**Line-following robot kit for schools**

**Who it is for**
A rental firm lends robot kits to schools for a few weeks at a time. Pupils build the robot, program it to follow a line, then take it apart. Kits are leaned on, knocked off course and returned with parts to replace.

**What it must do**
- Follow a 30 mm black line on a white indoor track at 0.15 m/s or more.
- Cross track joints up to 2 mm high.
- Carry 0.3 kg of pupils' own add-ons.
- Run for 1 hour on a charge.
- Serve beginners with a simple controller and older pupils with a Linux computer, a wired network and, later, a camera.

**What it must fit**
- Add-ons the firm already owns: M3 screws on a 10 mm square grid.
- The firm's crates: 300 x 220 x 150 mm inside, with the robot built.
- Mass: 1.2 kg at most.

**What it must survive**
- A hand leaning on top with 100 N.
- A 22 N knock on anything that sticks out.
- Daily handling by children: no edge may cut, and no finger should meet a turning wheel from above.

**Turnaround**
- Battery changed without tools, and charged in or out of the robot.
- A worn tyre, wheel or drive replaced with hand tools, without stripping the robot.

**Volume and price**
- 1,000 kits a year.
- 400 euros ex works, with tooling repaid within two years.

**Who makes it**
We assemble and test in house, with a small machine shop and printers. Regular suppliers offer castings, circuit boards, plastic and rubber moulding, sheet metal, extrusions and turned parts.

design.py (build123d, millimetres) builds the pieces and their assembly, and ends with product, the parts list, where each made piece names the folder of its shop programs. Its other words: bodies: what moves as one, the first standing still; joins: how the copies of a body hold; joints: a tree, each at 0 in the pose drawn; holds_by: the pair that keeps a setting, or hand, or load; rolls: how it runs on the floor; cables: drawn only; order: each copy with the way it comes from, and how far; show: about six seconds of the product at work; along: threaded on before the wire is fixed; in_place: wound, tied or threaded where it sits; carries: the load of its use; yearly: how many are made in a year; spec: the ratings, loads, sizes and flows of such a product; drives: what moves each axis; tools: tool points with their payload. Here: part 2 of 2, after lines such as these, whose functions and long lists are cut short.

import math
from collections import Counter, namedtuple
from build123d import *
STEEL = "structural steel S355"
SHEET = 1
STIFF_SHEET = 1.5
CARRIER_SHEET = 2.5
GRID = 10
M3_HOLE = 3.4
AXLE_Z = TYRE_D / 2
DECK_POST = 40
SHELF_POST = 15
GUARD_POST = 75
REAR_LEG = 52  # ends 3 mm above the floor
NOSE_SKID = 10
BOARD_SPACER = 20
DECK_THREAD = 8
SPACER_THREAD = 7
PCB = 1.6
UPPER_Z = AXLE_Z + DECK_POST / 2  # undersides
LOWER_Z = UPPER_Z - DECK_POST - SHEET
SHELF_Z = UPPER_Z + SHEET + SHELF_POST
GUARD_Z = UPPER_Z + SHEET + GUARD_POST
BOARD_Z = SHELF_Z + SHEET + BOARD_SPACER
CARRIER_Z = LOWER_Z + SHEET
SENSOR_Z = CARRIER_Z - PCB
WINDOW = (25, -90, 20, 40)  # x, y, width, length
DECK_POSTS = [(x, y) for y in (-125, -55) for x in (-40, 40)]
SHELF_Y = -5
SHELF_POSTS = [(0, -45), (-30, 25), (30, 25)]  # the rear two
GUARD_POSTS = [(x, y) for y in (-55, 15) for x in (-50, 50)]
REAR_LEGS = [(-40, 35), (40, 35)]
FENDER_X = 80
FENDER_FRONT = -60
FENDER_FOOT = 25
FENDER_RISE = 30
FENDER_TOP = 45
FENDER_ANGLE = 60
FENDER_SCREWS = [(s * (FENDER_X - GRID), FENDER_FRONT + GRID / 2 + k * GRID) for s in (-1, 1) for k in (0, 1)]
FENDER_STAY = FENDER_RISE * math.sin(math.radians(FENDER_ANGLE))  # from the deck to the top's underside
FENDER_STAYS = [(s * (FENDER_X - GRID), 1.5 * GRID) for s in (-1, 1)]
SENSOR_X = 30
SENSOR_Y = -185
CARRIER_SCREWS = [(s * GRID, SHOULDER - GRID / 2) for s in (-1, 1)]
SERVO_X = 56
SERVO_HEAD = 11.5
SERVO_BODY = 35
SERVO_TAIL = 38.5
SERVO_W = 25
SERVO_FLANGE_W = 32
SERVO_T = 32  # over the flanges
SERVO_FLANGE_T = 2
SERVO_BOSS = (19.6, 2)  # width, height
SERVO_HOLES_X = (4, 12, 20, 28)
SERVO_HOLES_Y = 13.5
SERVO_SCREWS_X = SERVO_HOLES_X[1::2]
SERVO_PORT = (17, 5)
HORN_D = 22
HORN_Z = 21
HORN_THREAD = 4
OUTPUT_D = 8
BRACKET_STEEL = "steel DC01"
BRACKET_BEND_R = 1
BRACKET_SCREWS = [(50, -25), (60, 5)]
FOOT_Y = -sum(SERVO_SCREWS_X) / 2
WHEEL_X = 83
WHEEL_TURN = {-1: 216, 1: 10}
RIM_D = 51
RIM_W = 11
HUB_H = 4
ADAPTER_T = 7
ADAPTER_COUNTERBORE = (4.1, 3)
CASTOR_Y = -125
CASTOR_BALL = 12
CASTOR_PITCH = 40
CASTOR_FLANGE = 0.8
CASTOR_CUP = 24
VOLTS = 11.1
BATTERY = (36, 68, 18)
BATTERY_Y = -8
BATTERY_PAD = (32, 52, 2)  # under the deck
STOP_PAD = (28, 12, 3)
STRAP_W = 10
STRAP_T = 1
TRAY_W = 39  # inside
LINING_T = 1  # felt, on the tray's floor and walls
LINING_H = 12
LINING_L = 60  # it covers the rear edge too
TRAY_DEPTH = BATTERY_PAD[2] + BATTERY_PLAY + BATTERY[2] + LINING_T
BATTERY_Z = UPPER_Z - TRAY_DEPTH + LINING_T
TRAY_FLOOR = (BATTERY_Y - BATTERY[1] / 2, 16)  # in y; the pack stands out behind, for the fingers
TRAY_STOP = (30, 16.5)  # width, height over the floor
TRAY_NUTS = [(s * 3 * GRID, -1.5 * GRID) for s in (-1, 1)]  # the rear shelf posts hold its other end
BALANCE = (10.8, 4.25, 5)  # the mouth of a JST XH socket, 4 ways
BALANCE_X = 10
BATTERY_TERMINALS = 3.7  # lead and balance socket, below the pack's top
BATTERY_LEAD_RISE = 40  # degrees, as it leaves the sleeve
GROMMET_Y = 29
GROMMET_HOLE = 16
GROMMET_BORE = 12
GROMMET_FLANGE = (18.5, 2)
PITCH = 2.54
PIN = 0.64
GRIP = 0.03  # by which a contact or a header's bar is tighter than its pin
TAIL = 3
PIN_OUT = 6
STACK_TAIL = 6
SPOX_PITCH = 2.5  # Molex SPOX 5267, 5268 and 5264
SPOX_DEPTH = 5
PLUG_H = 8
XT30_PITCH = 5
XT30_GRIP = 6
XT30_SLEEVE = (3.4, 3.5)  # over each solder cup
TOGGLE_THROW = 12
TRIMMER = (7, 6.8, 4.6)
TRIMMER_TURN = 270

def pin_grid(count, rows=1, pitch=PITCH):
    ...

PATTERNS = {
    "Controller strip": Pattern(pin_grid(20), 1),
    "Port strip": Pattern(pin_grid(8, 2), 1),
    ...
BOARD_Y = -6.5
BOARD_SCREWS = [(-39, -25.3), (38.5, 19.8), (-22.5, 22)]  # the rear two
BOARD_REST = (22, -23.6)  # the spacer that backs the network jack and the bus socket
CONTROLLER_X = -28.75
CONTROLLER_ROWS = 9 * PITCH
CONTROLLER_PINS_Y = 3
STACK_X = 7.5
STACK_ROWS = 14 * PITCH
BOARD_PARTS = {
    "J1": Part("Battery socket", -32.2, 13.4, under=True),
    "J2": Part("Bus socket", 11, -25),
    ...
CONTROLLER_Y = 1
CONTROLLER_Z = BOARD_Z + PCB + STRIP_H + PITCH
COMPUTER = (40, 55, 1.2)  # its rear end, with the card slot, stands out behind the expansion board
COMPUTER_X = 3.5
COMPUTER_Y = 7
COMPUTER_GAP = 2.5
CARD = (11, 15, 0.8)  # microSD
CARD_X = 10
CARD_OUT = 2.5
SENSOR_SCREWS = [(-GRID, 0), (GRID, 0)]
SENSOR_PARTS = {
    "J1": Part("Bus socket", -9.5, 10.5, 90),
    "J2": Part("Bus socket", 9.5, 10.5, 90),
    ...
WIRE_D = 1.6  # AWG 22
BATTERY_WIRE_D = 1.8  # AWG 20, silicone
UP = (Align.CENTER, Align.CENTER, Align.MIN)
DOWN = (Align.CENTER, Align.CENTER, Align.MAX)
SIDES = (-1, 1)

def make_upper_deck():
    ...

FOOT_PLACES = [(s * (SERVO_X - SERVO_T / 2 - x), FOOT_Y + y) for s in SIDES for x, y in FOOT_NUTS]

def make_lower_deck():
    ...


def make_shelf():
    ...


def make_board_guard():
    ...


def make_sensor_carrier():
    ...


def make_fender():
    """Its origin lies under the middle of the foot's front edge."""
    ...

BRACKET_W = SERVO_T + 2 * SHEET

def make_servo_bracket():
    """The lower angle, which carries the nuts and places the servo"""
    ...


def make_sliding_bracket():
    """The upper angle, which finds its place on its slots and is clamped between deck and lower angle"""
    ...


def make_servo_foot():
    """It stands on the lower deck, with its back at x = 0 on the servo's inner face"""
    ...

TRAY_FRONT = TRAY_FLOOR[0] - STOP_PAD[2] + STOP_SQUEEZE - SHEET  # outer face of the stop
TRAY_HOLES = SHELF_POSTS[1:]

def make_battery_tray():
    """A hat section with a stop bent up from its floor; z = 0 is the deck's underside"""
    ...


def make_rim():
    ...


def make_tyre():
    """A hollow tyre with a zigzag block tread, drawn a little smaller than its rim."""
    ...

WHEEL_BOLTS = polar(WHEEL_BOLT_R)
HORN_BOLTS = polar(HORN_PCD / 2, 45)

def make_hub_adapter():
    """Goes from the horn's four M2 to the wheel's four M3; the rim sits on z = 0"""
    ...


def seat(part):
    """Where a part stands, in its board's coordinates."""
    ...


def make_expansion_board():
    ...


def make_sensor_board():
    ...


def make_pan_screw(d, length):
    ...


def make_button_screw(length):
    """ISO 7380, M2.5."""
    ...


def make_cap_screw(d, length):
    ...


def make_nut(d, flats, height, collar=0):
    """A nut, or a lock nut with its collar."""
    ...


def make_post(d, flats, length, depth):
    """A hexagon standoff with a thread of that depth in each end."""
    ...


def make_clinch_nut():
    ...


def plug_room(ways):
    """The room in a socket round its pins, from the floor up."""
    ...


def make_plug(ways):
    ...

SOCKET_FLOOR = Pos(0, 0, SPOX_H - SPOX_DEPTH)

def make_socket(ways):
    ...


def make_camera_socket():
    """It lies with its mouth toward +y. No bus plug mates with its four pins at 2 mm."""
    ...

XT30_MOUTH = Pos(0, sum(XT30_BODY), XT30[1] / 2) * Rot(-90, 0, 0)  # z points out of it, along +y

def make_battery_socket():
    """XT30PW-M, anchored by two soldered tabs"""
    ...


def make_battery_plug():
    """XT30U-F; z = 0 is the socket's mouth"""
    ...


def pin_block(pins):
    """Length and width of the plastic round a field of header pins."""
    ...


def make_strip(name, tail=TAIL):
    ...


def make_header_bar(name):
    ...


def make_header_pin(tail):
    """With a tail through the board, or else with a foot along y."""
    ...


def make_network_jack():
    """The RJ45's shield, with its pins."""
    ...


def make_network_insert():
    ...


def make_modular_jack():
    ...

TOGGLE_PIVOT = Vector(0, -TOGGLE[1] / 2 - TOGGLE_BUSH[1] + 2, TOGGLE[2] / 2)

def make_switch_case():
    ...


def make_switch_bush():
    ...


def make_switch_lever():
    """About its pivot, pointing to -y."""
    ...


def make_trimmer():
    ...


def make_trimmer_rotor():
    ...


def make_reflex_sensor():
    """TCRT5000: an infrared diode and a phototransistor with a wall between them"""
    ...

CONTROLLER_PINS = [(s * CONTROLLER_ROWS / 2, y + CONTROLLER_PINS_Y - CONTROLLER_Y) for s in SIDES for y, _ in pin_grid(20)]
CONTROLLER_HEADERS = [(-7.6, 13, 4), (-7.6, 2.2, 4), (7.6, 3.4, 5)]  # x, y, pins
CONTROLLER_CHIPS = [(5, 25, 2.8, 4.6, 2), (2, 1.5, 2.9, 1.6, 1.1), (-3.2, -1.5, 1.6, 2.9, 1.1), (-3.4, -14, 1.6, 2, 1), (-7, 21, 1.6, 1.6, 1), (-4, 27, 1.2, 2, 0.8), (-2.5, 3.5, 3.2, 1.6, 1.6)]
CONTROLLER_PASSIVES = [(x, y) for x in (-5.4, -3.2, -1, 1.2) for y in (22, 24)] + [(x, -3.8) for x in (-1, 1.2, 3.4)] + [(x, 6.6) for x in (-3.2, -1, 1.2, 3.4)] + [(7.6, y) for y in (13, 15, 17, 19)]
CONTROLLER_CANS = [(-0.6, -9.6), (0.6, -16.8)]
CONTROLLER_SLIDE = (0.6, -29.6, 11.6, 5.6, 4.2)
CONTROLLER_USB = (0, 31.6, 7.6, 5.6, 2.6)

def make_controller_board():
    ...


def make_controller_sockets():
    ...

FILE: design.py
def make_controller_chips():
    with BuildPart() as chips:
        Box(7, 7, 1.4, align=DOWN)
        with Locations(*[(s * CONTROLLER_ROWS / 2, CONTROLLER_PINS_Y - CONTROLLER_Y) for s in SIDES]):
            Box(PITCH, 20 * PITCH, PITCH, align=DOWN)
        with Locations(*CONTROLLER_PINS):
            Box(PIN, PIN, PITCH, align=DOWN, mode=Mode.SUBTRACT)
        for x, y, count in CONTROLLER_HEADERS:
            with Locations((x, y, PCB)):
                Box(PITCH, count * PITCH, 1.5, align=UP)
        for x, y, *size in CONTROLLER_CHIPS:
            with Locations((x, y, PCB)):
                Box(*size, align=UP)
        with Locations(*[(x, y, PCB) for x, y in CONTROLLER_PASSIVES]):
            Box(1.6, 0.8, 0.5, align=UP)
        x, y, _, _, h = CONTROLLER_SLIDE
        with Locations((x - 1.4, y, PCB + h - 1)):
            Box(2.2, 2.2, 5.5, align=UP)
    return chips.part


def make_controller_metal():
    """Its bright parts: pins, capacitor cans, the slide switch's frame and the micro-USB socket."""
    with BuildPart() as metal:
        with Locations(*[(x, y, PCB + 1.2) for x, y in CONTROLLER_PINS]):
            Box(PIN, PIN, 1.2 + PCB + PITCH + PIN_OUT, align=DOWN)
        for x, y, count in CONTROLLER_HEADERS:
            with Locations(*[(x, y + along, PCB + 1.5) for along, _ in pin_grid(count)]):
                Box(PIN, PIN, 4.5, align=UP)
        with Locations(*[(x, y, PCB) for x, y in CONTROLLER_CANS]):
            Cylinder(3.15, 5.8, align=UP)
        fillet(metal.edges().filter_by(GeomType.CIRCLE).group_by(Axis.Z)[-1], 0.5)
        x, y, w, l, h = CONTROLLER_SLIDE
        with Locations((x, y, PCB)):
            Box(w, l, h, align=UP)
            with Locations((0, 0, h)):
                Box(5, 2.2, 1, align=DOWN, mode=Mode.SUBTRACT)
        x, y, w, l, h = CONTROLLER_USB
        with Locations((x, y, PCB)):
            Box(w, l, h, align=UP)
            with Locations((0, 1, 0.35)):
                Box(6.9, l, 1.85, align=UP, mode=Mode.SUBTRACT)  # micro-USB B
    return metal.part


# Bought: computer module. It hangs face down; z = 0 is the expansion board's underside

COMPUTER_FACE = -COMPUTER_GAP - COMPUTER[2]
COMPUTER_REAR = COMPUTER_Y + COMPUTER[1] / 2
CARD_AT = Pos(CARD_X, COMPUTER_REAR + CARD_OUT - CARD[1] / 2, COMPUTER_FACE - 0.5)


def make_computer():
    rows = [(STACK_X - COMPUTER_X, s * STACK_ROWS / 2) for s in SIDES]
    pins = PATTERNS["Stacking strip"].pins
    with BuildPart() as computer:
        with BuildSketch(Plane.XY.offset(COMPUTER_FACE)):
            with Locations((0, COMPUTER_Y)):
                RectangleRounded(*COMPUTER[:2], 1)
        extrude(amount=COMPUTER[2])
        with Locations(*rows):
            Box(*pin_block(pins), COMPUTER_GAP, align=DOWN)
            with Locations(*pins):
                Box(PIN - GRIP, PIN - GRIP, STACK_TAIL, align=DOWN, mode=Mode.SUBTRACT)
        with Locations((6, 0, COMPUTER_FACE)):
            Box(14, 14, 1.2, align=DOWN)  # processor
        with Locations((CARD_X, COMPUTER_REAR, COMPUTER_FACE)):
            Box(CARD[0] + 2, CARD[1] - 1, 1.8, align=(Align.CENTER, Align.MAX, Align.MAX))  # push-push card slot
        with Locations(CARD_AT):
            Box(*CARD[:2], CARD[2] - GRIP, align=DOWN, mode=Mode.SUBTRACT)
    return computer.part


def make_computer_sink():
    with BuildPart() as sink:
        with Locations((6, 0, COMPUTER_FACE - 1.2)):
            Box(20, 20, 1.5, align=DOWN)
            with GridLocations(3.8, 0, 6, 1):
                Box(1, 20, 6, align=DOWN)
    return sink.part


def make_memory_card():
    with BuildPart() as card:
        Box(*CARD, align=DOWN)
    return card.part


# Bought: servo, castor, battery, pads, strap and grommet

SERVO_NUT_Z = SERVO_T / 2 - SERVO_FLANGE_T
SERVO_PORTS = [Pos(SERVO_PORT[0], s * SERVO_PORT[1], -SERVO_T / 2 - SERVO_BOSS[1] + SPOX_DEPTH) * Rot(180, 0, 0) for s in SIDES]


def make_servo_case():
    face, (boss_w, boss_h) = SERVO_T / 2, SERVO_BOSS
    holes = [(x, s * SERVO_HOLES_Y) for x in SERVO_HOLES_X for s in SIDES]
    room = plug_room(3)
    with BuildPart() as case:
        with BuildSketch() as outline:
            with Locations((-SERVO_HEAD, 0)):
                Rectangle(SERVO_HEAD + SERVO_BODY, SERVO_W, align=(Align.MIN, Align.CENTER))
            fillet(outline.vertices().group_by(Axis.X)[0], 8)
            Rectangle(SERVO_TAIL, boss_w - 2, align=(Align.MIN, Align.CENTER))
        extrude(amount=face)
        with Locations((sum(SERVO_HOLES_X) / 4, 0, face)):
            Box(SERVO_HOLES_X[-1] - SERVO_HOLES_X[0] + 7, SERVO_FLANGE_W, 5, align=DOWN)
        with BuildSketch(Plane.XY.offset(face)):
            Circle(SERVO_HEAD - 0.1)
            RectangleRounded(SERVO_BODY - 2, boss_w, 2, align=(Align.MIN, Align.CENTER))
        extrude(amount=boss_h)
        with Locations(*[(x, y, face) for x, y in holes]):
            Cylinder(1.1, 6.5, align=DOWN, mode=Mode.SUBTRACT)
        with Locations(*[(x, y + math.copysign(1, y), SERVO_NUT_Z) for x, y in holes]):
            Box(4.1, 6.7, 1.7, align=DOWN, mode=Mode.SUBTRACT)  # slots for M2 nuts
        with BuildSketch(Plane.XY.offset(face / 2)):  # seam between the shells
            Rectangle(4 * SERVO_TAIL, 2 * SERVO_W)
            offset(outline.sketch, -0.3, kind=Kind.INTERSECTION, mode=Mode.SUBTRACT)
        extrude(amount=0.4, mode=Mode.SUBTRACT)
        mirror(about=Plane.XY)
        with Locations((0, 0, face + 0.3)):
            Cylinder(HORN_D / 2 + 0.15, boss_h, align=UP, mode=Mode.SUBTRACT)
            Cylinder(OUTPUT_D / 2 + 0.04, 9, align=DOWN, mode=Mode.SUBTRACT)  # plain bush
        with Locations((0, 0, face - 6.1)):
            Cylinder(9.3, 3.2, align=UP, mode=Mode.SUBTRACT)  # round the output gear
        with Locations(*SERVO_PORTS):
            add(room, mode=Mode.SUBTRACT)
        with Locations(*[(x, s * y, -face - boss_h) for x, y in ((-5, 7), (SERVO_BODY - 6, 6.5)) for s in SIDES]):
            Cylinder(1.9, 1.5, align=UP, mode=Mode.SUBTRACT)  # the case's four screws
        with Locations(*[(SERVO_TAIL, s * 4, z) for s in SIDES for z in (-2, 3)]):
            Box(1.6, 1.6, 3.4, mode=Mode.SUBTRACT)
    return case.part


def make_servo_horn():
    """The horn with the output gear that it is screwed to."""
    face = SERVO_T / 2
    with BuildPart() as horn:
        with Locations((0, 0, face + 0.5)):
            Cylinder(HORN_D / 2, HORN_Z - face - 0.5, align=UP)
            chamfer(horn.edges().sort_by(Axis.Z)[-1], 0.5)
            Cylinder(OUTPUT_D / 2, 9, align=DOWN)
        with Locations((0, 0, face - 6)):
            Cylinder(9, 3, align=UP)
        with Locations((0, 0, HORN_Z)):
            Cylinder(3.2, 0.4, align=DOWN, mode=Mode.SUBTRACT)  # the M3 centre screw, sunk
            Box(3, 0.7, 1.8, align=DOWN, mode=Mode.SUBTRACT)
            Box(0.7, 3, 1.8, align=DOWN, mode=Mode.SUBTRACT)
            with Locations(*HORN_BOLTS):
                Cylinder(1, HORN_THREAD, align=DOWN, mode=Mode.SUBTRACT)
    return horn.part


def make_castor_cup():
    middle = CASTOR_BALL / 2 - LOWER_Z
    with BuildPart() as cup:
        with BuildSketch() as flange:
            Circle(CASTOR_CUP / 2 + 2)
            with GridLocations(CASTOR_PITCH, 0, 2, 1):
                Circle(4.5)
            make_hull()
            with GridLocations(CASTOR_PITCH, 0, 2, 1):
                Circle(M3_HOLE / 2, mode=Mode.SUBTRACT)
        extrude(amount=-CASTOR_FLANGE)
        with BuildSketch(Plane.XZ) as section:
            Polygon((0, 0), (0, middle - 2.5), (CASTOR_BALL / 2 + 1, middle - 2.5), (CASTOR_CUP / 2, middle + 2), (CASTOR_CUP / 2, 0), align=None)
            fillet(section.vertices().group_by(Axis.X)[-1].sort_by(Axis.Y)[0], 3)
        revolve(axis=Axis.Z)
        with Locations((0, 0, middle)):
            Sphere(CASTOR_BALL / 2 + 0.05, mode=Mode.SUBTRACT)
    return cup.part


def make_castor_ball():
    with BuildPart() as ball:
        Sphere(CASTOR_BALL / 2)
    return ball.part


BALANCE_AT = Pos(BALANCE_X, BATTERY[1] / 2, -BATTERY_TERMINALS) * Rot(-90, 0, 0)  # on the pack's rear face


def make_battery():
    """Its rear end holds the protection board, with a socket that brings the four cell taps out to the charger"""
    _, mouth_h, depth = BALANCE
    with BuildPart() as battery:
        Box(*BATTERY, align=DOWN)
        fillet(battery.edges(), 2)
        with Locations(BALANCE_AT):
            Box(*BALANCE, align=DOWN, mode=Mode.SUBTRACT)
            with Locations(*[(s * 1.5 * SPOX_PITCH, mouth_h / 2) for s in SIDES]):
                Box(1.2, 1.5, 3.5, align=DOWN, mode=Mode.SUBTRACT)  # keyways
            with Locations(*[(x, y, -1) for x, y in pin_grid(4, 1, SPOX_PITCH)]):
                Box(PIN, PIN, depth, align=DOWN)
    return battery.part


def make_tray_lining():
    """The pack slides on it, clear of the steel"""
    with BuildPart() as lining:
        with BuildSketch(Plane.XZ):
            with Locations((0, LINING_H)):
                RectangleRounded(TRAY_W, 2 * LINING_H, BRACKET_BEND_R)
                Rectangle(TRAY_W - 2 * LINING_T, 2 * (LINING_H - LINING_T), mode=Mode.SUBTRACT)
                Rectangle(TRAY_W, LINING_H, align=(Align.CENTER, Align.MIN), mode=Mode.SUBTRACT)
        extrude(amount=-LINING_L)
    return lining.part


def make_pad(width, length, thickness):
    with BuildPart() as pad:
        with BuildSketch():
            RectangleRounded(width, length, 3)
        extrude(amount=-thickness)
    return pad.part


def make_strap():
    """Round the tray and the pack's rear end, where it closes"""
    wall, (front, rear) = TRAY_W / 2 + SHEET, TRAY_FLOOR
    half = [(TRAY_STOP[0] / 2, TRAY_FRONT), (wall, front), (wall, rear), (BATTERY[0] / 2, BATTERY_Y + BATTERY[1] / 2)]
    with BuildSketch() as bundle:
        Polygon(*half, *[(-x, y) for x, y in half[::-1]], align=None)
        fillet(bundle.vertices().group_by(Axis.Y)[-1], 2)
    with BuildPart() as strap:
        with BuildSketch():
            offset(bundle.sketch, STRAP_T)
            add(bundle.sketch, mode=Mode.SUBTRACT)
        extrude(amount=STRAP_W)
    return strap.part


def make_grommet():
    """z = 0 is the sheet's underside"""
    d, t = GROMMET_FLANGE
    with BuildPart() as grommet:
        with BuildSketch(Plane.XZ) as section:
            with Locations((GROMMET_BORE / 2, SHEET / 2)):
                Rectangle((d - GROMMET_BORE) / 2, SHEET + 2 * t, align=(Align.MIN, Align.CENTER))
            fillet(section.vertices(), 0.6 * t)
            with Locations((GROMMET_HOLE / 2, SHEET / 2)):
                Rectangle(d, SHEET, align=(Align.MIN, Align.CENTER), mode=Mode.SUBTRACT)
        revolve(axis=Axis.Z)
    return grommet.part


# Places

def axle(side, x, turn=0):
    """On the axle, z pointing outward and y up."""
    return Location(Plane((side * x, 0, AXLE_Z), (0, side, 0), (side, 0, 0))) * Rot(0, 0, turn)


def below(x, y, z):
    return Pos(x, y, z) * Rot(180, 0, 0)


SERVOS = [axle(s, SERVO_X, 90 + 90 * s) for s in SIDES]
WHEELS = [axle(s, WHEEL_X, WHEEL_TURN[s]) for s in SIDES]
BOARD_AT = Pos(0, BOARD_Y, BOARD_Z)
CONTROLLER_AT = Pos(CONTROLLER_X, BOARD_Y + CONTROLLER_Y, CONTROLLER_Z)
COMPUTER_AT = BOARD_AT * Pos(COMPUTER_X, 0, 0)
SENSORS = [Pos(s * SENSOR_X, SENSOR_Y, SENSOR_Z) for s in SIDES]
SWITCH_AT = BOARD_AT * seat(BOARD_PARTS["SW1"])
BRACKET_PLACES = [(s * x, y) for s in SIDES for x, y in BRACKET_SCREWS]
SERVO_FIXINGS = [(s * SERVO_X, face, -x) for s in SIDES for face in SIDES for x in SERVO_SCREWS_X]
FEET = [Pos(s * (SERVO_X - SERVO_T / 2), FOOT_Y, CARRIER_Z) * Rot(0, 0, 90 + 90 * s) for s in SIDES]
FOOT_FIXINGS = [(s * SERVO_X, -s, -x) for s in SIDES for x in SERVO_SCREWS_X]
BATTERY_AT = Pos(0, BATTERY_Y, BATTERY_Z + BATTERY[2])
SENSOR_FIXINGS = [(s * SENSOR_X + x, SENSOR_Y + y) for s in SIDES for x, y in SENSOR_SCREWS]
CASTOR_SCREWS = [(s * CASTOR_PITCH / 2, CASTOR_Y) for s in SIDES]
SPACERS = [(x, BOARD_Y + y) for x, y in (*BOARD_SCREWS, BOARD_REST)]
CASTOR_CENTRE = (0, CASTOR_Y, CASTOR_BALL / 2)
PLUGS = [  # along the bus: board, left servo in and out, right servo in and out, right sensor in and out, left sensor
    BOARD_AT * seat(BOARD_PARTS["J2"]) * SOCKET_FLOOR,
    SERVOS[1] * SERVO_PORTS[0], SERVOS[1] * SERVO_PORTS[1], SERVOS[0] * SERVO_PORTS[0], SERVOS[0] * SERVO_PORTS[1],
    *[SENSORS[k] * seat(SENSOR_PARTS[ref]) * SOCKET_FLOOR for k, ref in ((0, "J1"), (0, "J2"), (1, "J2"))]]
BOARDS = {"Expansion board-1": (BOARD_AT, BOARD_PARTS), "Sensor board-1": (SENSORS[0], SENSOR_PARTS), "Sensor board-2": (SENSORS[1], SENSOR_PARTS)}
FITTED = [(board, part, at * seat(part)) for board, (at, parts) in BOARDS.items() for part in parts.values()]
PIN_OF = {"Six-pin header": "Surface pin", "Three-pin header": "Header pin", "Five-pin header": "Header pin"}
BATTERY_PLUG = BOARD_AT * seat(BOARD_PARTS["J1"]) * XT30_MOUTH


def seats(piece):
    return [at for _, part, at in FITTED if part.piece == piece]


def pin_seats(pin):
    return [at * Pos(x, y) * Rot(0, 0, 180 * (y < 0)) for _, part, at in FITTED if PIN_OF.get(part.piece) == pin for x, y in PATTERNS[part.piece].pins]


def copies(shape, places):
    return [place * shape for place in places]


def on_flanges(out):
    """At the screws of the servos' upper flanges and then of their feet, so far from each servo's middle."""
    return [Location(Plane((x + face * out, y, AXLE_Z + row * SERVO_HOLES_Y), (0, 0, 1), (face, 0, 0)))
            for row, fixings in ((1, SERVO_FIXINGS), (-1, FOOT_FIXINGS)) for x, face, y in fixings]


if __name__ == "__main__":
    screw_6, screw_8, cap_6, cap_10 = make_pan_screw(3, 6), make_pan_screw(3, 8), make_cap_screw(3, 6), make_cap_screw(3, 10)
    lock_nut, clinch_nut = make_nut(3, 5.5, 2.4, collar=1.6), make_clinch_nut()
    assembly = Compound(children=[
        Pos(0, 0, UPPER_Z) * make_upper_deck(),  # Upper deck-1
        Pos(0, 0, LOWER_Z) * make_lower_deck(),  # Lower deck-1
        Pos(0, 0, SHELF_Z) * make_shelf(),  # Shelf-1
        Pos(0, 0, CARRIER_Z) * make_sensor_carrier(),  # Sensor carrier-1
        *copies(make_fender(), [Pos(s * FENDER_X, FENDER_FRONT, UPPER_Z + SHEET) for s in SIDES]),  # Fender
        *copies(make_post(3, 5.5, FENDER_STAY, DECK_THREAD), [Pos(x, y, UPPER_Z + SHEET) for x, y in FENDER_STAYS]),  # Fender stay
        *copies(screw_8, [below(x, y, UPPER_Z) for x, y in FENDER_STAYS] + [Pos(x, y, UPPER_Z + SHEET + FENDER_STAY + STIFF_SHEET) for x, y in FENDER_STAYS]),  # Stay screw
        Pos(0, 0, GUARD_Z) * make_board_guard(),  # Board guard-1
        *copies(make_post(3, 5.5, GUARD_POST, DECK_THREAD), [Pos(x, y, UPPER_Z + SHEET) for x, y in GUARD_POSTS]),  # Guard post
        *copies(screw_6, [below(x, y, UPPER_Z) for x, y in GUARD_POSTS] + [Pos(x, y, GUARD_Z + SHEET) for x, y in GUARD_POSTS]),  # Guard screw
        *copies(make_post(3, 5.5, REAR_LEG, DECK_THREAD), [below(x, y, UPPER_Z) for x, y in REAR_LEGS]),  # Rear leg
        *copies(screw_6, [Pos(x, y, UPPER_Z + SHEET) for x, y in REAR_LEGS]),  # Leg screw
        *copies(make_post(3, 5.5, DECK_POST, DECK_THREAD), [Pos(x, y, CARRIER_Z) for x, y in DECK_POSTS]),  # Deck post
        *copies(screw_6, [Pos(x, y, UPPER_Z + SHEET) for x, y in DECK_POSTS] + [below(x, y, LOWER_Z) for x, y in DECK_POSTS]),  # Deck screw
        *copies(make_post(3, 5.5, SHELF_POST, SHELF_POST / 2), [Pos(x, y, UPPER_Z + SHEET) for x, y in SHELF_POSTS]),  # Shelf post
        *copies(screw_8, [below(x, y, UPPER_Z - SHEET * ((x, y) in TRAY_HOLES)) for x, y in SHELF_POSTS]),  # Shelf post screw
        *copies(cap_6, [Pos(x, y, SHELF_Z + SHEET) for x, y in SHELF_POSTS]),  # Shelf screw
        *copies(screw_8, [Pos(x, y, UPPER_Z + SHEET + STIFF_SHEET) for x, y in FENDER_SCREWS]),  # Fender screw
        *copies(lock_nut, [below(x, y, UPPER_Z) for x, y in FENDER_SCREWS]),  # Fender nut
        *copies(screw_8, [below(x, y, LOWER_Z) for x, y in CARRIER_SCREWS]),  # Carrier screw
        *copies(lock_nut, [Pos(x, y, CARRIER_Z + CARRIER_SHEET) for x, y in CARRIER_SCREWS]),  # Carrier nut
        Pos(0, CASTOR_Y, LOWER_Z) * make_castor_cup(),  # Castor cup-1
        Pos(*CASTOR_CENTRE) * make_castor_ball(),  # Castor ball-1
        *copies(screw_8, [below(x, y, LOWER_Z - CASTOR_FLANGE) for x, y in CASTOR_SCREWS]),  # Castor screw
        *copies(lock_nut, [Pos(x, y, CARRIER_Z) for x, y in CASTOR_SCREWS]),  # Castor nut

        *copies(make_servo_bracket(), [Pos(s * SERVO_X, 0, UPPER_Z) for s in SIDES]),  # Servo bracket
        *copies(make_sliding_bracket(), [Pos(s * SERVO_X, 0, UPPER_Z) for s in SIDES]),  # Sliding bracket
        *copies(clinch_nut, [below(x, y, UPPER_Z - 2 * SHEET) for x, y in BRACKET_PLACES]),  # Clinch nut
        *copies(screw_6, [Pos(x, y, UPPER_Z + SHEET) for x, y in BRACKET_PLACES]),  # Bracket screw
        *copies(make_servo_foot(), FEET),  # Servo foot
        *copies(clinch_nut, [Pos(x, y, CARRIER_Z + SHEET) for x, y in FOOT_PLACES]),  # Clinch nut
        *copies(screw_6, [below(x, y, LOWER_Z) for x, y in FOOT_PLACES]),  # Foot screw
        *copies(make_servo_case(), SERVOS),  # Servo case
        *copies(make_servo_horn(), [axle(s, SERVO_X, WHEEL_TURN[s]) for s in SIDES]),  # Servo horn
        *copies(make_nut(2, 4, 1.6), on_flanges(SERVO_NUT_Z - 1.6)),  # Servo nut
        *copies(make_pan_screw(2, 6), on_flanges(BRACKET_W / 2)),  # Servo screw
        *copies(make_hub_adapter(), WHEELS),  # Hub adapter
        *copies(make_cap_screw(2, 6), [at * Pos(x, y, -ADAPTER_COUNTERBORE[1]) for at in WHEELS for x, y in HORN_BOLTS]),  # Horn screw
        *copies(make_rim(), WHEELS),  # Rim
        *copies(make_tyre(), WHEELS),  # Tyre
        *copies(cap_10, [at * Pos(x, y, HUB_H) for at in WHEELS for x, y in WHEEL_BOLTS]),  # Wheel screw

        Pos(0, 0, UPPER_Z) * make_battery_tray(),  # Battery tray-1
        *copies(clinch_nut, [below(x, y, UPPER_Z - SHEET) for x, y in TRAY_NUTS]),  # Clinch nut
        *copies(screw_6, [Pos(x, y, UPPER_Z + SHEET) for x, y in TRAY_NUTS]),  # Tray screw
        Pos(0, sum(TRAY_FLOOR) / 2, UPPER_Z) * make_pad(*BATTERY_PAD),  # Battery pad-1
        Pos(0, TRAY_FRONT + SHEET, BATTERY_Z + BATTERY[2] / 2) * Rot(90, 0, 0) * make_pad(*STOP_PAD),  # Stop pad-1
        Pos(0, TRAY_FLOOR[0], UPPER_Z - TRAY_DEPTH) * make_tray_lining(),  # Tray lining-1
        BATTERY_AT * make_battery(),  # Battery-1
        Pos(0, 0, BATTERY_Z + BRACKET_BEND_R) * make_strap(),  # Battery strap-1
        *copies(make_grommet(), [Pos(0, GROMMET_Y, z) for z in (UPPER_Z, SHELF_Z)]),  # Grommet
        *copies(make_post(2.5, 5, BOARD_SPACER, SPACER_THREAD), [Pos(x, y, SHELF_Z + SHEET) for x, y in SPACERS]),  # Board spacer
        *copies(make_button_screw(6), [below(x, y, SHELF_Z) for x, y in SPACERS]),  # Spacer screw
        *copies(make_button_screw(8), [BOARD_AT * Pos(x, y, PCB) for x, y in BOARD_SCREWS]),  # Board screw
        BOARD_AT * make_expansion_board(),  # Expansion board-1
        *copies(make_strip("Controller strip"), seats("Controller strip")),  # Controller strip
        *copies(make_strip("Port strip"), seats("Port strip")),  # Port strip
        *copies(make_strip("Stacking strip", STACK_TAIL), seats("Stacking strip")),  # Stacking strip
        *copies(make_header_bar("Six-pin header"), seats("Six-pin header")),  # Six-pin header
        *copies(make_header_bar("Three-pin header"), seats("Three-pin header")),  # Three-pin header
        *copies(make_header_pin(0), pin_seats("Surface pin")),  # Surface pin
        *copies(make_header_pin(TAIL), pin_seats("Header pin")),  # Header pin
        *copies(make_socket(3), seats("Bus socket")),  # Bus socket
        *copies(make_socket(4), seats("Four-way socket")),  # Four-way socket
        *copies(make_battery_socket(), seats("Battery socket")),  # Battery socket
        *copies(make_camera_socket(), seats("Camera socket")),  # Camera socket
        *copies(make_network_jack(), seats("Network jack")),  # Network jack
        *copies(make_network_insert(), seats("Network jack")),  # Network jack insert
        SWITCH_AT * make_switch_case(),  # Switch case-1
        SWITCH_AT * make_switch_bush(),  # Switch bush-1
        SWITCH_AT * Pos(TOGGLE_PIVOT) * Rot(0, 0, TOGGLE_THROW) * make_switch_lever(),  # Switch lever-1
        CONTROLLER_AT * make_controller_board(),  # Controller board-1
        CONTROLLER_AT * make_controller_sockets(),  # Controller sockets-1
        CONTROLLER_AT * make_controller_chips(),  # Controller chips-1
        CONTROLLER_AT * make_controller_metal(),  # Controller pins and cans-1
        COMPUTER_AT * make_computer(),  # Computer-1
        COMPUTER_AT * make_computer_sink(),  # Computer heat sink-1
        COMPUTER_AT * CARD_AT * make_memory_card(),  # Memory card-1

        *copies(make_sensor_board(), SENSORS),  # Sensor board
        *copies(make_modular_jack(), seats("Modular jack")),  # Modular jack
        *copies(make_header_bar("Five-pin header"), seats("Five-pin header")),  # Five-pin header
        *copies(make_trimmer(), seats("Trimmer")),  # Trimmer
        *copies(make_trimmer_rotor(), seats("Trimmer")),  # Trimmer rotor
        *copies(make_reflex_sensor(), seats("Reflex sensor")),  # Reflex sensor
        *copies(cap_10, [Pos(x, y, CARRIER_Z + CARRIER_SHEET) for x, y in SENSOR_FIXINGS]),  # Sensor screw
        *copies(make_post(3, 5.5, NOSE_SKID, NOSE_SKID / 2), [below(x, y, SENSOR_Z) for x, y in SENSOR_FIXINGS]),  # Nose skid
        *copies(make_plug(3), PLUGS),  # Bus plug
        BATTERY_PLUG * make_battery_plug(),  # Battery plug-1
    ])


# The product

def named(piece, *numbers):
    return [f"{piece}-{n}" for n in numbers]


def first(piece, count, skip=0):
    return named(piece, *range(skip + 1, skip + count + 1))


def put(names, way=None, travel=20):
    return {"put": names, "from": way, "travel": travel} if way else {"put": names}


def made(folder, material, finish):
    return {"folder": folder, "material": material, "finish": finish}


def bought(what, material, finish, grams, **more):
    return {"bought": what, "material": material, "finish": finish, "grams": grams, **more}


def tapped(d, pitch, spans):
    return [{"male": False, "d": d, "pitch": pitch, "from": a, "to": b} for a, b in spans]


def post_threads(d, pitch, length, depth):
    return tapped(d, pitch, [((0, 0, 0), (0, 0, depth)), ((0, 0, length), (0, 0, length - depth))])


def wire_ends(plug, ways, pitch=SPOX_PITCH, height=PLUG_H):
    """Where each wire leaves a plug, and its direction."""
    return [((plug * Pos(x, 0, height)).position, plug.z_axis.direction) for x, _ in pin_grid(ways, 1, pitch)]


def lead(start, stations, end, d=WIRE_D):
    """Wires side by side. A station is a point of the lead's middle and the step from one wire to the next; the steps carry each wire to its own pin."""
    cables = []
    for k, ((a, leave), (b, arrive)) in enumerate(zip(start, end)):
        points = [a, *[Vector(p) + Vector(step) * (k - (len(start) - 1) / 2) for p, step in stations], b]
        ways = [leave, *[((q - p).normalized() + (r - q).normalized()).normalized() for p, q, r in zip(points, points[1:], points[2:])], -arrive]
        cables.append({"d": d, "finish": "black rubber", "through": [["frame", [round(v, 2) for v in p], [round(v, 3) for v in w]] for p, w in zip(points, ways)]})
    return cables


def bus_lead(a, b, stations):
    return lead(wire_ends(PLUGS[a], 3), stations, wire_ends(PLUGS[b], 3))


def fitted_units():
    """For each part on a board: that board, the way it comes from, its copies, and those of them that are soldered."""
    others = {"Network jack": ["Network jack insert"], "Switch case": ["Switch bush", "Switch lever"], "Trimmer": ["Trimmer rotor"],
              **{header: [pin] * len(PATTERNS[header].pins) for header, pin in PIN_OF.items()}}
    used, units = Counter(), []
    for board, part, _ in FITTED:
        names = []
        for piece in (part.piece, *others.get(part.piece, ())):
            used[piece] += 1
            names += named(piece, used[piece])
        units.append((board, Z_DOWN if part.under else Z_UP, names, names[1:] if part.piece in PIN_OF else names[:1]))
    return units


def board_steps(board):
    return [put([board]), *[put(names, way, 12) for on, way, names, _ in fitted_units() if on == board]]


def drive_steps(n, side):
    return [
        {"group": f"bracket {n}", "steps": [put(named("Servo bracket", n)), put(first("Clinch nut", 2, 2 * n - 2), Z_DOWN, 12)]},
        {"group": f"foot {n}", "steps": [put(named("Servo foot", n)), put(first("Clinch nut", 2, 2 * n + 2), Z_UP, 12)]},
        {"group": f"drive {n}", "steps": [
            put(named("Servo case", n) + named("Servo horn", n)), put(first("Servo nut", 4, 4 * n - 4), Z_UP, 8),
            put([f"@bracket {n}"], Z_UP), put(first("Servo screw", 2, 4 * n - 2), (1, 0, 0), 10),
            put(named("Sliding bracket", n), Z_UP), put(first("Servo screw", 2, 4 * n - 4), (-1, 0, 0), 10),
            put(first("Servo nut", 2, 2 * n + 6), Z_DOWN, 8), put([f"@foot {n}"], (-side, 0, 0)), put(first("Servo screw", 2, 2 * n + 6), (-side, 0, 0), 10),
            put(named("Hub adapter", n), (side, 0, 0), 10), put(first("Horn screw", 4, 4 * n - 4), (side, 0, 0), 12),
            *[put(named("Bus plug", k), (-side, 0, 0), 10) for k in (6 - 2 * n, 7 - 2 * n)]]},
        {"group": f"wheel {n}", "steps": [put(named("Rim", n)), put(named("Tyre", n), (side, 0, 0))]}]


Z_UP, Z_DOWN = (0, 0, 1), (0, 0, -1)
POWDER, CREAM, YELLOW = "#26272b paint", "#efe6d6 plastic", "#e8c020 plastic"
SERVO = "bus servo AX-12A, 9 to 12 V, 254:1, 1.5 N m, 59 rpm, wheel mode"
CONTROLLER_UNIT = "microcontroller board OpenCM9.04, 72 MHz, 11.1 V 0.5 W"
COMPUTER_UNIT = "computer module 40 x 55, quad-core, 5 V 2 W, with heat sink and push-push card slot"
CASTOR = "ball castor 12, oval flange with 2 screws, steel ball, 12 kg"
SWITCH = "toggle switch, right angle, SPDT, 5 A 28 V"
NETWORK = "network jack RJ45 HR911105A, with magnetics and lamps, shielded"
# The protection board reads the thermistor itself. A 3S balance charger plugs into the pack's rear face, in the robot or out of it
PACK = "lithium polymer battery 3S, 11.1 V, 1000 mAh, 10 A, with protection board, thermistor and 4-way JST XH balance socket"
TRIMMER_UNIT = "trimmer potentiometer 3362P, 10 k"
HEADER = "pin header, 2.54 mm pitch, 3 A"
STRIP = "PBT with tinned bronze contacts"
PLUGGED = ["Bus socket-1", "Servo case-2", "Servo case-2", "Servo case-1", "Servo case-1", "Bus socket-3", "Bus socket-4", "Bus socket-6"]
FENDER_CREST = (FENDER_FRONT + FENDER_FOOT + FENDER_RISE * math.cos(math.radians(FENDER_ANGLE)) + FENDER_TOP,
                UPPER_Z + SHEET + STIFF_SHEET + FENDER_RISE * math.sin(math.radians(FENDER_ANGLE)))
HAND, KNOCK = 100, 22  # newtons
WHEEL_NAMES = ("right wheel", "left wheel")
BATTERY_LEADS = wire_ends(BATTERY_AT * Pos(-BALANCE_X, 0, 0) * BALANCE_AT * Rot(BATTERY_LEAD_RISE, 0, 180), 2, height=0)  # plus, minus

product = {
    "name": "Educational line-following robot",
    "yearly": 1000,
    "pieces": {
        "Upper deck": made("upper_deck", STEEL, POWDER),
        "Lower deck": made("lower_deck", STEEL, POWDER),
        "Shelf": made("shelf", STEEL, POWDER),
        "Board guard": made("board_guard", STEEL, POWDER),
        "Sensor carrier": made("sensor_carrier", STEEL, POWDER),
        "Fender": made("fender", STEEL, POWDER),
        "Servo bracket": made("servo_bracket", BRACKET_STEEL, POWDER),
        "Sliding bracket": made("sliding_bracket", BRACKET_STEEL, POWDER),
        "Servo foot": made("servo_foot", BRACKET_STEEL, POWDER),
        "Battery tray": made("battery_tray", BRACKET_STEEL, POWDER),
        "Rim": made("rim", "ABS", "#0c78e0 plastic"),
        "Tyre": made("tyre", "rubber NR", "black rubber"),
        "Hub adapter": {**made("hub_adapter", "aluminium 6061-T6", "aluminium"), "threads": tapped(3, 0.5, [((x, y, 0), (x, y, -ADAPTER_T)) for x, y in WHEEL_BOLTS])},
        "Expansion board": made("expansion_board", "FR4", "#1560a8 plastic"),
        "Sensor board": made("sensor_board", "FR4", "#1560a8 plastic"),
        "Servo case": bought(SERVO, "engineering plastic", "#23262e plastic", 51),
        "Servo horn": bought(SERVO, "engineering plastic with steel nuts", "black plastic", 4, threads=tapped(2, 0.4, [((x, y, HORN_Z), (x, y, HORN_Z - HORN_THREAD)) for x, y in HORN_BOLTS])),
        "Castor cup": bought(CASTOR, "zinc steel", "zinc steel", 12),
        "Castor ball": bought(CASTOR, "bearing steel", "chrome", 7),
        "Battery": bought(PACK, "pouch cells in shrink sleeve", "#20242c plastic", 84),
        "Battery pad": bought("self-adhesive foam pad 32 x 52 x 2", "foam", "black rubber", 0.4),
        "Stop pad": bought("self-adhesive foam pad 28 x 12 x 3", "foam", "black rubber", 0.1),
        "Tray lining": bought("self-adhesive felt 60 x 60 x 1", "felt", "black fabric", 0.9),
        "Battery strap": bought("hook-and-loop strap 10 x 250, with a self-adhesive middle", "fabric", "black fabric", 1.7, flexible=True),
        "Grommet": bought("open rubber grommet 16 x 12, for 1 mm sheet", "rubber", "black rubber", 1, flexible=True),
        "Controller board": bought(CONTROLLER_UNIT, "FR4", "#1c6db8 plastic", 6),
        "Controller sockets": bought(CONTROLLER_UNIT, "PA66", "white plastic", 2),
        "Controller chips": bought(CONTROLLER_UNIT, "epoxy", "black plastic", 1.5),
        "Controller pins and cans": bought(CONTROLLER_UNIT, "brass", "tinned", 3.5),
        "Computer": bought(COMPUTER_UNIT, "FR4", "#14467e plastic", 9),
        "Computer heat sink": bought(COMPUTER_UNIT, "aluminium", "black anodised aluminium", 3),
        "Memory card": bought("microSD card 16 GB", "epoxy", "black plastic", 0.3),
        "Controller strip": bought("socket strip 1x20, 2.54 mm pitch, 3 A", STRIP, "black plastic", 1.5),
        "Port strip": bought("socket strip 2x8, 2.54 mm pitch, 3 A", STRIP, "black plastic", 1.2),
        "Stacking strip": bought("socket strip 2x12 with long tails, 2.54 mm pitch, 3 A", STRIP, "black plastic", 2),
        **{name: bought(HEADER, "PBT, glass-filled", "black plastic", 0.025 * len(PATTERNS[name].pins)) for name in PIN_OF},
        "Header pin": bought(HEADER, "brass", "tinned", 0.04),
        "Surface pin": bought(HEADER, "brass", "tinned", 0.035),
        "Bus socket": bought("socket Molex SPOX 5267, 3 ways, 3 A", "PA66 with tinned brass pins", CREAM, 0.3),
        "Four-way socket": bought("socket Molex SPOX 5267, 4 ways, 3 A", "PA66 with tinned brass pins", CREAM, 0.4),
        "Battery socket": bought("socket Amass XT30PW-M, right angle, keyed, 15 A, 1000 matings", "PA66 with gilded brass pins", YELLOW, 1.2),
        "Camera socket": bought("socket JST S4B-PH-K, right angle, 4 ways, 2 A", "PA66 with tinned brass pins", CREAM, 0.3),
        "Bus plug": bought("plug Molex SPOX 5264, 3 ways, 3 A, on AWG 22 wire", "PA66 with tinned bronze contacts", CREAM, 0.3),
        "Battery plug": bought("plug Amass XT30U-F, keyed, 15 A, on AWG 20 silicone wire", "PA66 with gilded brass contacts", YELLOW, 1.1),
        "Network jack": bought(NETWORK, "brass", "nickel plated", 2),
        "Network jack insert": bought(NETWORK, "PBT, glass-filled", "black plastic", 3.5),
        "Modular jack": bought("modular jack 4P4C, right angle, with two board-lock pegs", "PBT with bronze contacts", "black plastic", 1.5),
        "Switch case": bought(SWITCH, "thermoset plastic with brass terminals", "#4a2420 plastic", 1.4),
        "Switch bush": bought(SWITCH, "brass", "nickel plated", 0.6),
        "Switch lever": bought(SWITCH, "brass", "chrome", 0.6),
        "Trimmer": bought(TRIMMER_UNIT, "PBT with tinned copper pins", "#0a84e8 plastic", 0.4),
        "Trimmer rotor": bought(TRIMMER_UNIT, "PA66", "#d8d8d4 plastic", 0.05),
        "Reflex sensor": bought("reflective infrared sensor TCRT5000, 20 mA", "PC with tinned copper leads", "black plastic", 0.3),
        "Deck post": bought("hexagon standoff M3 x 40, female-female, 5.5 across flats, brass", "brass", "nickel plated", 8.2, threads=post_threads(3, 0.5, DECK_POST, DECK_THREAD)),
        "Shelf post": bought("hexagon standoff M3 x 15, female-female, 5.5 across flats, brass", "brass", "nickel plated", 2.6, threads=post_threads(3, 0.5, SHELF_POST, SHELF_POST / 2)),
        "Board spacer": bought("black nylon hexagon post M2.5 x 20, tapped at both ends", "PA66", "black plastic", 0.4, threads=post_threads(2.5, 0.45, BOARD_SPACER, SPACER_THREAD)),
        "Fender stay": bought("hexagon standoff M3, turned to 26 long, female-female, 5.5 across flats, aluminium", "aluminium", "aluminium", 1.5, threads=post_threads(3, 0.5, FENDER_STAY, DECK_THREAD)),
        "Guard post": bought("hexagon standoff M3 x 75, female-female, 5.5 across flats, aluminium", "aluminium", "aluminium", 5, threads=post_threads(3, 0.5, GUARD_POST, DECK_THREAD)),
        "Rear leg": bought("hexagon standoff M3, turned to 52 long, female-female, 5.5 across flats, aluminium", "aluminium", "aluminium", 3.4, threads=post_threads(3, 0.5, REAR_LEG, DECK_THREAD)),
        "Nose skid": bought("black nylon hexagon post M3 x 10, tapped through", "PA66", "black plastic", 0.2, threads=tapped(3, 0.5, [((0, 0, 0), (0, 0, NOSE_SKID))])),
        # Every screw that has no lock nut and goes into metal carries a nylon locking patch
        **{name: {"bought": "ISO7045 M3x6"} for name in ("Deck screw", "Bracket screw", "Foot screw", "Tray screw", "Guard screw", "Leg screw")},
        **{name: {"bought": "ISO7045 M3x8"} for name in ("Shelf post screw", "Fender screw", "Stay screw", "Carrier screw", "Castor screw")},
        **{name: {"bought": "ISO10511 M3"} for name in ("Fender nut", "Carrier nut", "Castor nut")},
        "Spacer screw": {"bought": "ISO7380 M2.5x6"},
        "Board screw": {"bought": "ISO7380 M2.5x8", "finish": "stainless steel"},
        "Shelf screw": {"bought": "ISO4762 M3x6", "finish": "stainless steel"},
        "Sensor screw": {"bought": "ISO4762 M3x10", "finish": "stainless steel"},
        "Wheel screw": {"bought": "ISO4762 M3x10", "finish": "stainless steel"},
        "Horn screw": {"bought": "ISO4762 M2x6", "finish": "stainless steel"},
        "Servo screw": {"bought": "ISO7045 M2x6"},
        "Servo nut": {"bought": "ISO4032 M2"},
        "Clinch nut": {"bought": "CLINCH M3"},
    },
    "bodies": {
        "frame": ["Upper deck-1"],
        **{name: [f"{piece}-{n}" for piece in ("Servo horn", "Hub adapter", "Rim", "Tyre")] + first("Horn screw", 4, 4 * n - 4) + first("Wheel screw", 4, 4 * n - 4) for n, name in enumerate(WHEEL_NAMES, 1)},
        "castor ball": ["Castor ball-1"],
        "switch lever": ["Switch lever-1"],
        "right trimmer": ["Trimmer rotor-1"],
        "left trimmer": ["Trimmer rotor-2"],
    },
    "joins": [
        *[[f"Tyre-{n}", f"Rim-{n}", "press"] for n in (1, 2)],  # stretched 3% over the rim, its beads behind the ridge
        *[[nut, sheet, "press"] for n, sheet in enumerate([*first("Servo bracket", 2), *first("Servo foot", 2), "Battery tray-1"]) for nut in first("Clinch nut", 2, 2 * n)],
        ["Grommet-1", "Upper deck-1", "snap"],
        ["Grommet-2", "Shelf-1", "snap"],
        *[[name, board, "solder"] for board, _, _, soldered in fitted_units() for name in soldered],
        *[[pin, names[0], "press"] for _, _, names, soldered in fitted_units() for pin in soldered if pin != names[0]],
        ["Controller sockets-1", "Controller board-1", "solder"],
        *[[plug, socket, "press"] for plug, socket in zip(first("Bus plug", len(PLUGS)), PLUGGED)],
        ["Battery plug-1", "Battery socket-1", "press"],
        *[["Controller pins and cans-1", strip, "press"] for strip in first("Controller strip", 2)],
        *[["Computer-1", tails, "press"] for tails in first("Stacking strip", 2)],
        ["Memory card-1", "Computer-1", "press"],
        ["Computer heat sink-1", "Computer-1", "glue"],  # on thermal tape
        ["Battery pad-1", "Upper deck-1", "glue"],
        *[[soft, "Battery tray-1", "glue"] for soft in ("Stop pad-1", "Tray lining-1")],
        ["Battery strap-1", "Battery-1", "tie"],
        ["Battery strap-1", "Battery tray-1", "glue"],
    ],

    "joints": [
        *[{"name": name, "type": "hinge", "on": "frame", "moves": name, "at": [s * (SERVO_X + SERVO_T / 2), 0, AXLE_Z], "axis": [1, 0, 0]} for s, name in zip(SIDES, WHEEL_NAMES)],
        {"name": "castor", "type": "hinge", "on": "frame", "moves": "castor ball", "at": CASTOR_CENTRE, "axis": [1, 0, 0]},
        {"name": "main switch", "type": "hinge", "on": "frame", "moves": "switch lever", "at": (SWITCH_AT * Pos(TOGGLE_PIVOT)).position, "axis": [0, 0, 1],
         "range": [-2 * TOGGLE_THROW, 0], "holds_by": ["Switch lever-1", "Switch bush-1"]},
        *[{"name": name, "type": "hinge", "on": "frame", "moves": name, "at": (at * Pos(0, 0, TRIMMER[2] - 1)).position, "axis": [0, 0, 1], "range": [-TRIMMER_TURN / 2, TRIMMER_TURN / 2],
           "holds_by": [f"Trimmer rotor-{n}", f"Trimmer-{n}"]} for n, name, at in zip((1, 2), ("right trimmer", "left trimmer"), seats("Trimmer"))],
    ],
    # The servo's 1.5 N m and 59 rpm hold at 12 V; these are its figures on the battery.
    "drives": [{"joint": name, "by": [f"Servo case-{n}", f"Servo horn-{n}"], "rated": 0.28, "peak": 1.39, "speed": 327, "brake": False} for n, name in enumerate(WHEEL_NAMES, 1)],
    "tools": [{"on": "Upper deck-1", "at": [0, WINDOW[1], UPPER_Z + SHEET], "payload_kg": 0.3}],
    "carries": [{"on": ["Upper deck-1"], "newtons": 3}],
    "rolls": {"along": [0, -1, 0], "wheels": [["right wheel", "Tyre-1"], ["left wheel", "Tyre-2"], ["castor", "Castor ball-1"]]},
    # Rails
    #   11.1 V, 4.5 A at most: battery (its own cut-out at 10 A), AWG 20 lead, XT30 at J1 (15 A), 5 A fuse, reverse diode, main switch. The switch cuts every rail, and so the drives; it has no stop button.
    #   11.1 V bus: behind a resettable fuse that holds 1.5 A and trips at 3 A, the rating of the bus's contacts. It feeds the bus and the microcontroller board.
    #     Both servos at rated torque draw 0.8 A with the sensors; the fuse passes their stall current for seconds.
    #   5 V, 3 A: step-down converter on the expansion board, for the computer (0.4 A), a camera at J16 (0.2 A), the bus buffers and the ports.
    #   3.3 V, 0.2 A: regulator on the expansion board, for the USB bridge, the level shifters and the network jack.
    #   5 V, 40 mA: a regulator on each sensor board, fed from the bus.
    # Bus: ground, 11.1 V and half-duplex data at 5 V, 3 A, driven by the microcontroller board through the buffers at J2
    #   left servo (motor 1.4 A at stall, its driver and position sensor inside, no brake): first lead, from J2
    #   right servo (the same): second lead, from the left servo
    #   right line sensor (30 mA; optical pair and trimmer on its own microcontroller's inputs): third lead, from the right servo
    #   left line sensor (the same): fourth lead, from the right sensor
    "cables": [
        *bus_lead(0, 1, [((12.5, -31.5, 111), (2.3, 0, -0.4)), ((19, -31.5, 119.5), (1.2, 0, -2.2)), ((31, -32, 123), (0, 0, -2.6)), ((45, -34, 122), (-0.8, 0, -2.4)),
                         ((57, -37, 115), (-1.4, -1, -1.2)), ((64.5, -41, 100), (-1.8, -1, 0)), ((65, -44.5, 78), (-1.4, -1.2, 0)), ((59, -45.5, 63), (-0.4, -1.8, 0)),
                         ((50.5, -45.5, 55.5), (0, -2, 0)), ((42, -45, 48.5), (-0.8, -1.4, 1.4)), ((33.5, -43.5, 44), (-0.6, 0.4, 2.1)), ((26.5, -37, 41.5), (0.8, 0.9, 1.7)),
                         ((24.5, -28, 40), (1.6, 0, 1.2)), ((27.5, -20, 40), (1.4, -1.6, 0.3))]),
        *bus_lead(2, 3, [((20, -17, 29), (0, -2.2, 0)), ((0, -17, 26.5), (0, -1.8, 0)), ((-20, -17, 29), (0, -2.2, 0))]),
        *bus_lead(4, 5, [((-27, -20, 39), (-1, -2.1, 0)), ((-23, -30, 32), (-1.6, -1, 0)), ((-13, -40, 28), (-1.6, -0.9, 0)), ((-3, -52, 29.5), (-1.8, -0.5, 0)), ((-1, -63, 32.5), (-1.8, 0, 0)),
                         ((-6, -92, 37), (-1.8, 0.4, 0)), ((-23, -131, 39), (-1.8, 0.6, 0)), ((-32, -152, 38.5), (-1.2, 1, -0.8)), ((-38, -169, 33), (-0.4, 1.6, -1.2))]),
        *bus_lead(6, 7, [((-18.5, -171.5, 32), (0, 2, -1)), ((-13, -158, 33.5), (-1.3, 0.4, -1.5)), ((-17, -149, 29), (-0.6, -0.8, -1.6)), ((-26, -141, 24), (-1.2, -0.6, -1.3)),
                         ((-27, -128, 25), (-1.5, 0.4, -1)), ((-16, -113, 28), (-1, 1.4, -0.6)), ((8, -111, 31), (-0.2, 1.7, -0.9)), ((28, -126, 33), (0.4, 1.4, -2.2)), ((37, -142, 33.5), (0.4, 2, -5)),
                         ((39.5, -155, 34), (0, 2.8, -5.6)), ((39.5, -168, 34.5), (0, 1.6, -2.6))]),
        *lead(BATTERY_LEADS, [((0, 29, 55), (-2.2, 0, 0)), ((0.5, 29.5, 63), (-2.2, 0, 0)), ((-0.5, 30, 72), (-2.1, 0, -0.6)), ((-7, 31.5, 78.5), (-1, 0, -1.9)),
                              ((-18, 34.5, 82.5), (-1, 0, -2)), ((-26.5, 36, 86.5), (-XT30_PITCH, 0, 0)), ((-30.5, 34, 88.5), (-XT30_PITCH, 0, 0))],
              wire_ends(BATTERY_PLUG, 2, XT30_PITCH, XT30_GRIP + XT30_SLEEVE[1]), BATTERY_WIRE_D),
    ],
    "order": [
        {"group": "expansion board", "steps": [*board_steps("Expansion board-1"), put(["Computer-1", "Computer heat sink-1"], Z_DOWN, 10)]},
        *[{"group": f"sensor {n}", "steps": board_steps(f"Sensor board-{n}")} for n in (1, 2)],
        *drive_steps(1, -1), *drive_steps(2, 1),
        {"group": "shelf", "steps": [put(["Shelf-1"]), put(["Grommet-2"], Z_UP, 10), put(first("Board spacer", 4), Z_UP), put(first("Spacer screw", 4), Z_DOWN)]},
        {"group": "lower deck", "steps": [
            put(["Lower deck-1"]), put(["Castor cup-1", "Castor ball-1"], Z_DOWN), put(first("Castor screw", 2), Z_DOWN), put(first("Castor nut", 2), Z_UP),
            put(["Sensor carrier-1"], Z_UP), put(first("Carrier screw", 2), Z_DOWN), put(first("Carrier nut", 2), Z_UP),
            put(["@sensor 1"], Z_DOWN, 25), put(["@sensor 2"], Z_DOWN, 25), put(first("Sensor screw", 4), Z_UP), put(first("Nose skid", 4), Z_DOWN),
            put(first("Deck post", 4), Z_UP), put(first("Deck screw", 4, 4), Z_DOWN)]},
        {"group": "tray", "steps": [put(["Battery tray-1"]), put(first("Clinch nut", 2, 8), Z_DOWN, 25), put(["Stop pad-1"], Z_UP), put(["Tray lining-1"], Z_UP, 25)]},
        put(["Upper deck-1"]), put(["Grommet-1"], Z_UP, 10), put(["Battery pad-1"], Z_DOWN),
        put(first("Fender stay", 2), Z_UP), put(first("Stay screw", 2), Z_DOWN), put(first("Guard post", 4), Z_UP), put(first("Guard screw", 4), Z_DOWN),
        put(first("Rear leg", 2), Z_DOWN), put(first("Leg screw", 2), Z_UP),
        put(first("Fender", 2), Z_UP), put(first("Fender screw", 4), Z_UP), put(first("Fender nut", 4), Z_DOWN), put(first("Stay screw", 2, 2), Z_UP),
        put(["Shelf post-1"], Z_UP), put(["Shelf post screw-1"], Z_DOWN),
        put(["@tray"], Z_DOWN), put(first("Tray screw", 2), Z_UP), put(first("Shelf post", 2, 1), Z_UP), put(first("Shelf post screw", 2, 1), Z_DOWN, 30),
        put(["@drive 1"], Z_DOWN, 30), put(["@drive 2"], Z_DOWN, 30), put(first("Bracket screw", 4), Z_UP),
        put(["@lower deck"], Z_DOWN, 50), put(first("Deck screw", 4), Z_UP), put(first("Foot screw", 4), Z_DOWN),
        put(["@shelf"], Z_UP), put(first("Shelf screw", 3), Z_UP, 30),
        put(["@expansion board"], Z_UP, 25), put(first("Board screw", 3), Z_UP),
        put([f"Controller {part}-1" for part in ("board", "sockets", "chips", "pins and cans")], Z_UP),
        put(["@wheel 1"], (-1, 0, 0), 25), put(first("Wheel screw", 4), (-1, 0, 0)), put(["@wheel 2"], (1, 0, 0), 25), put(first("Wheel screw", 4, 4), (1, 0, 0)),
        put(named("Bus plug", 1, 6, 7, 8), Z_UP), put(["Board guard-1"], Z_UP), put(first("Guard screw", 4, 4), Z_UP), put(["Memory card-1"], (0, 1, 0), 30),
        put(["Battery-1"], (0, 1, 0), 90), {"put": ["Battery strap-1"], "in_place": "tied"}, put(["Battery plug-1"], (0, 1, 0), 25),
    ],
    "show": [
        {"move": {"main switch": -2 * TOGGLE_THROW}, "seconds": 0.5},
        {"move": {"right trimmer": 70, "left trimmer": 70}, "seconds": 1},
        {"move": {"roll": 440}, "seconds": 2.5, "steady": True},
        {"move": {"roll": 0}, "seconds": 2.5, "steady": True},
    ],
    "spec": {"grams": 1120, "size": [190, 245, None], "volts": VOLTS, "watts": 8, "run_hours": 1, "loads": [
        {"on": "Upper deck-1", "newtons": HAND, "way": Z_DOWN, "at": [0, WINDOW[1], UPPER_Z + SHEET]},
        {"on": "Board guard-1", "newtons": HAND, "way": Z_DOWN, "at": [0, SHELF_Y, GUARD_Z + SHEET]},
        {"on": "Fender-1", "newtons": KNOCK, "way": Z_DOWN, "at": [-FENDER_X, FENDER_CREST[0] - GRID / 2, FENDER_CREST[1]]},
        {"on": "Rim-1", "newtons": KNOCK, "way": [1, 0, 0], "at": [-WHEEL_X - RIM_W / 2, 0, AXLE_Z - RIM_D / 2 + 1]},
        {"on": "Sensor board-1", "newtons": KNOCK, "way": Z_DOWN, "at": [-SENSOR_X, SENSOR_Y + SENSOR_PARTS["D2"].y, CARRIER_Z]}]},
}
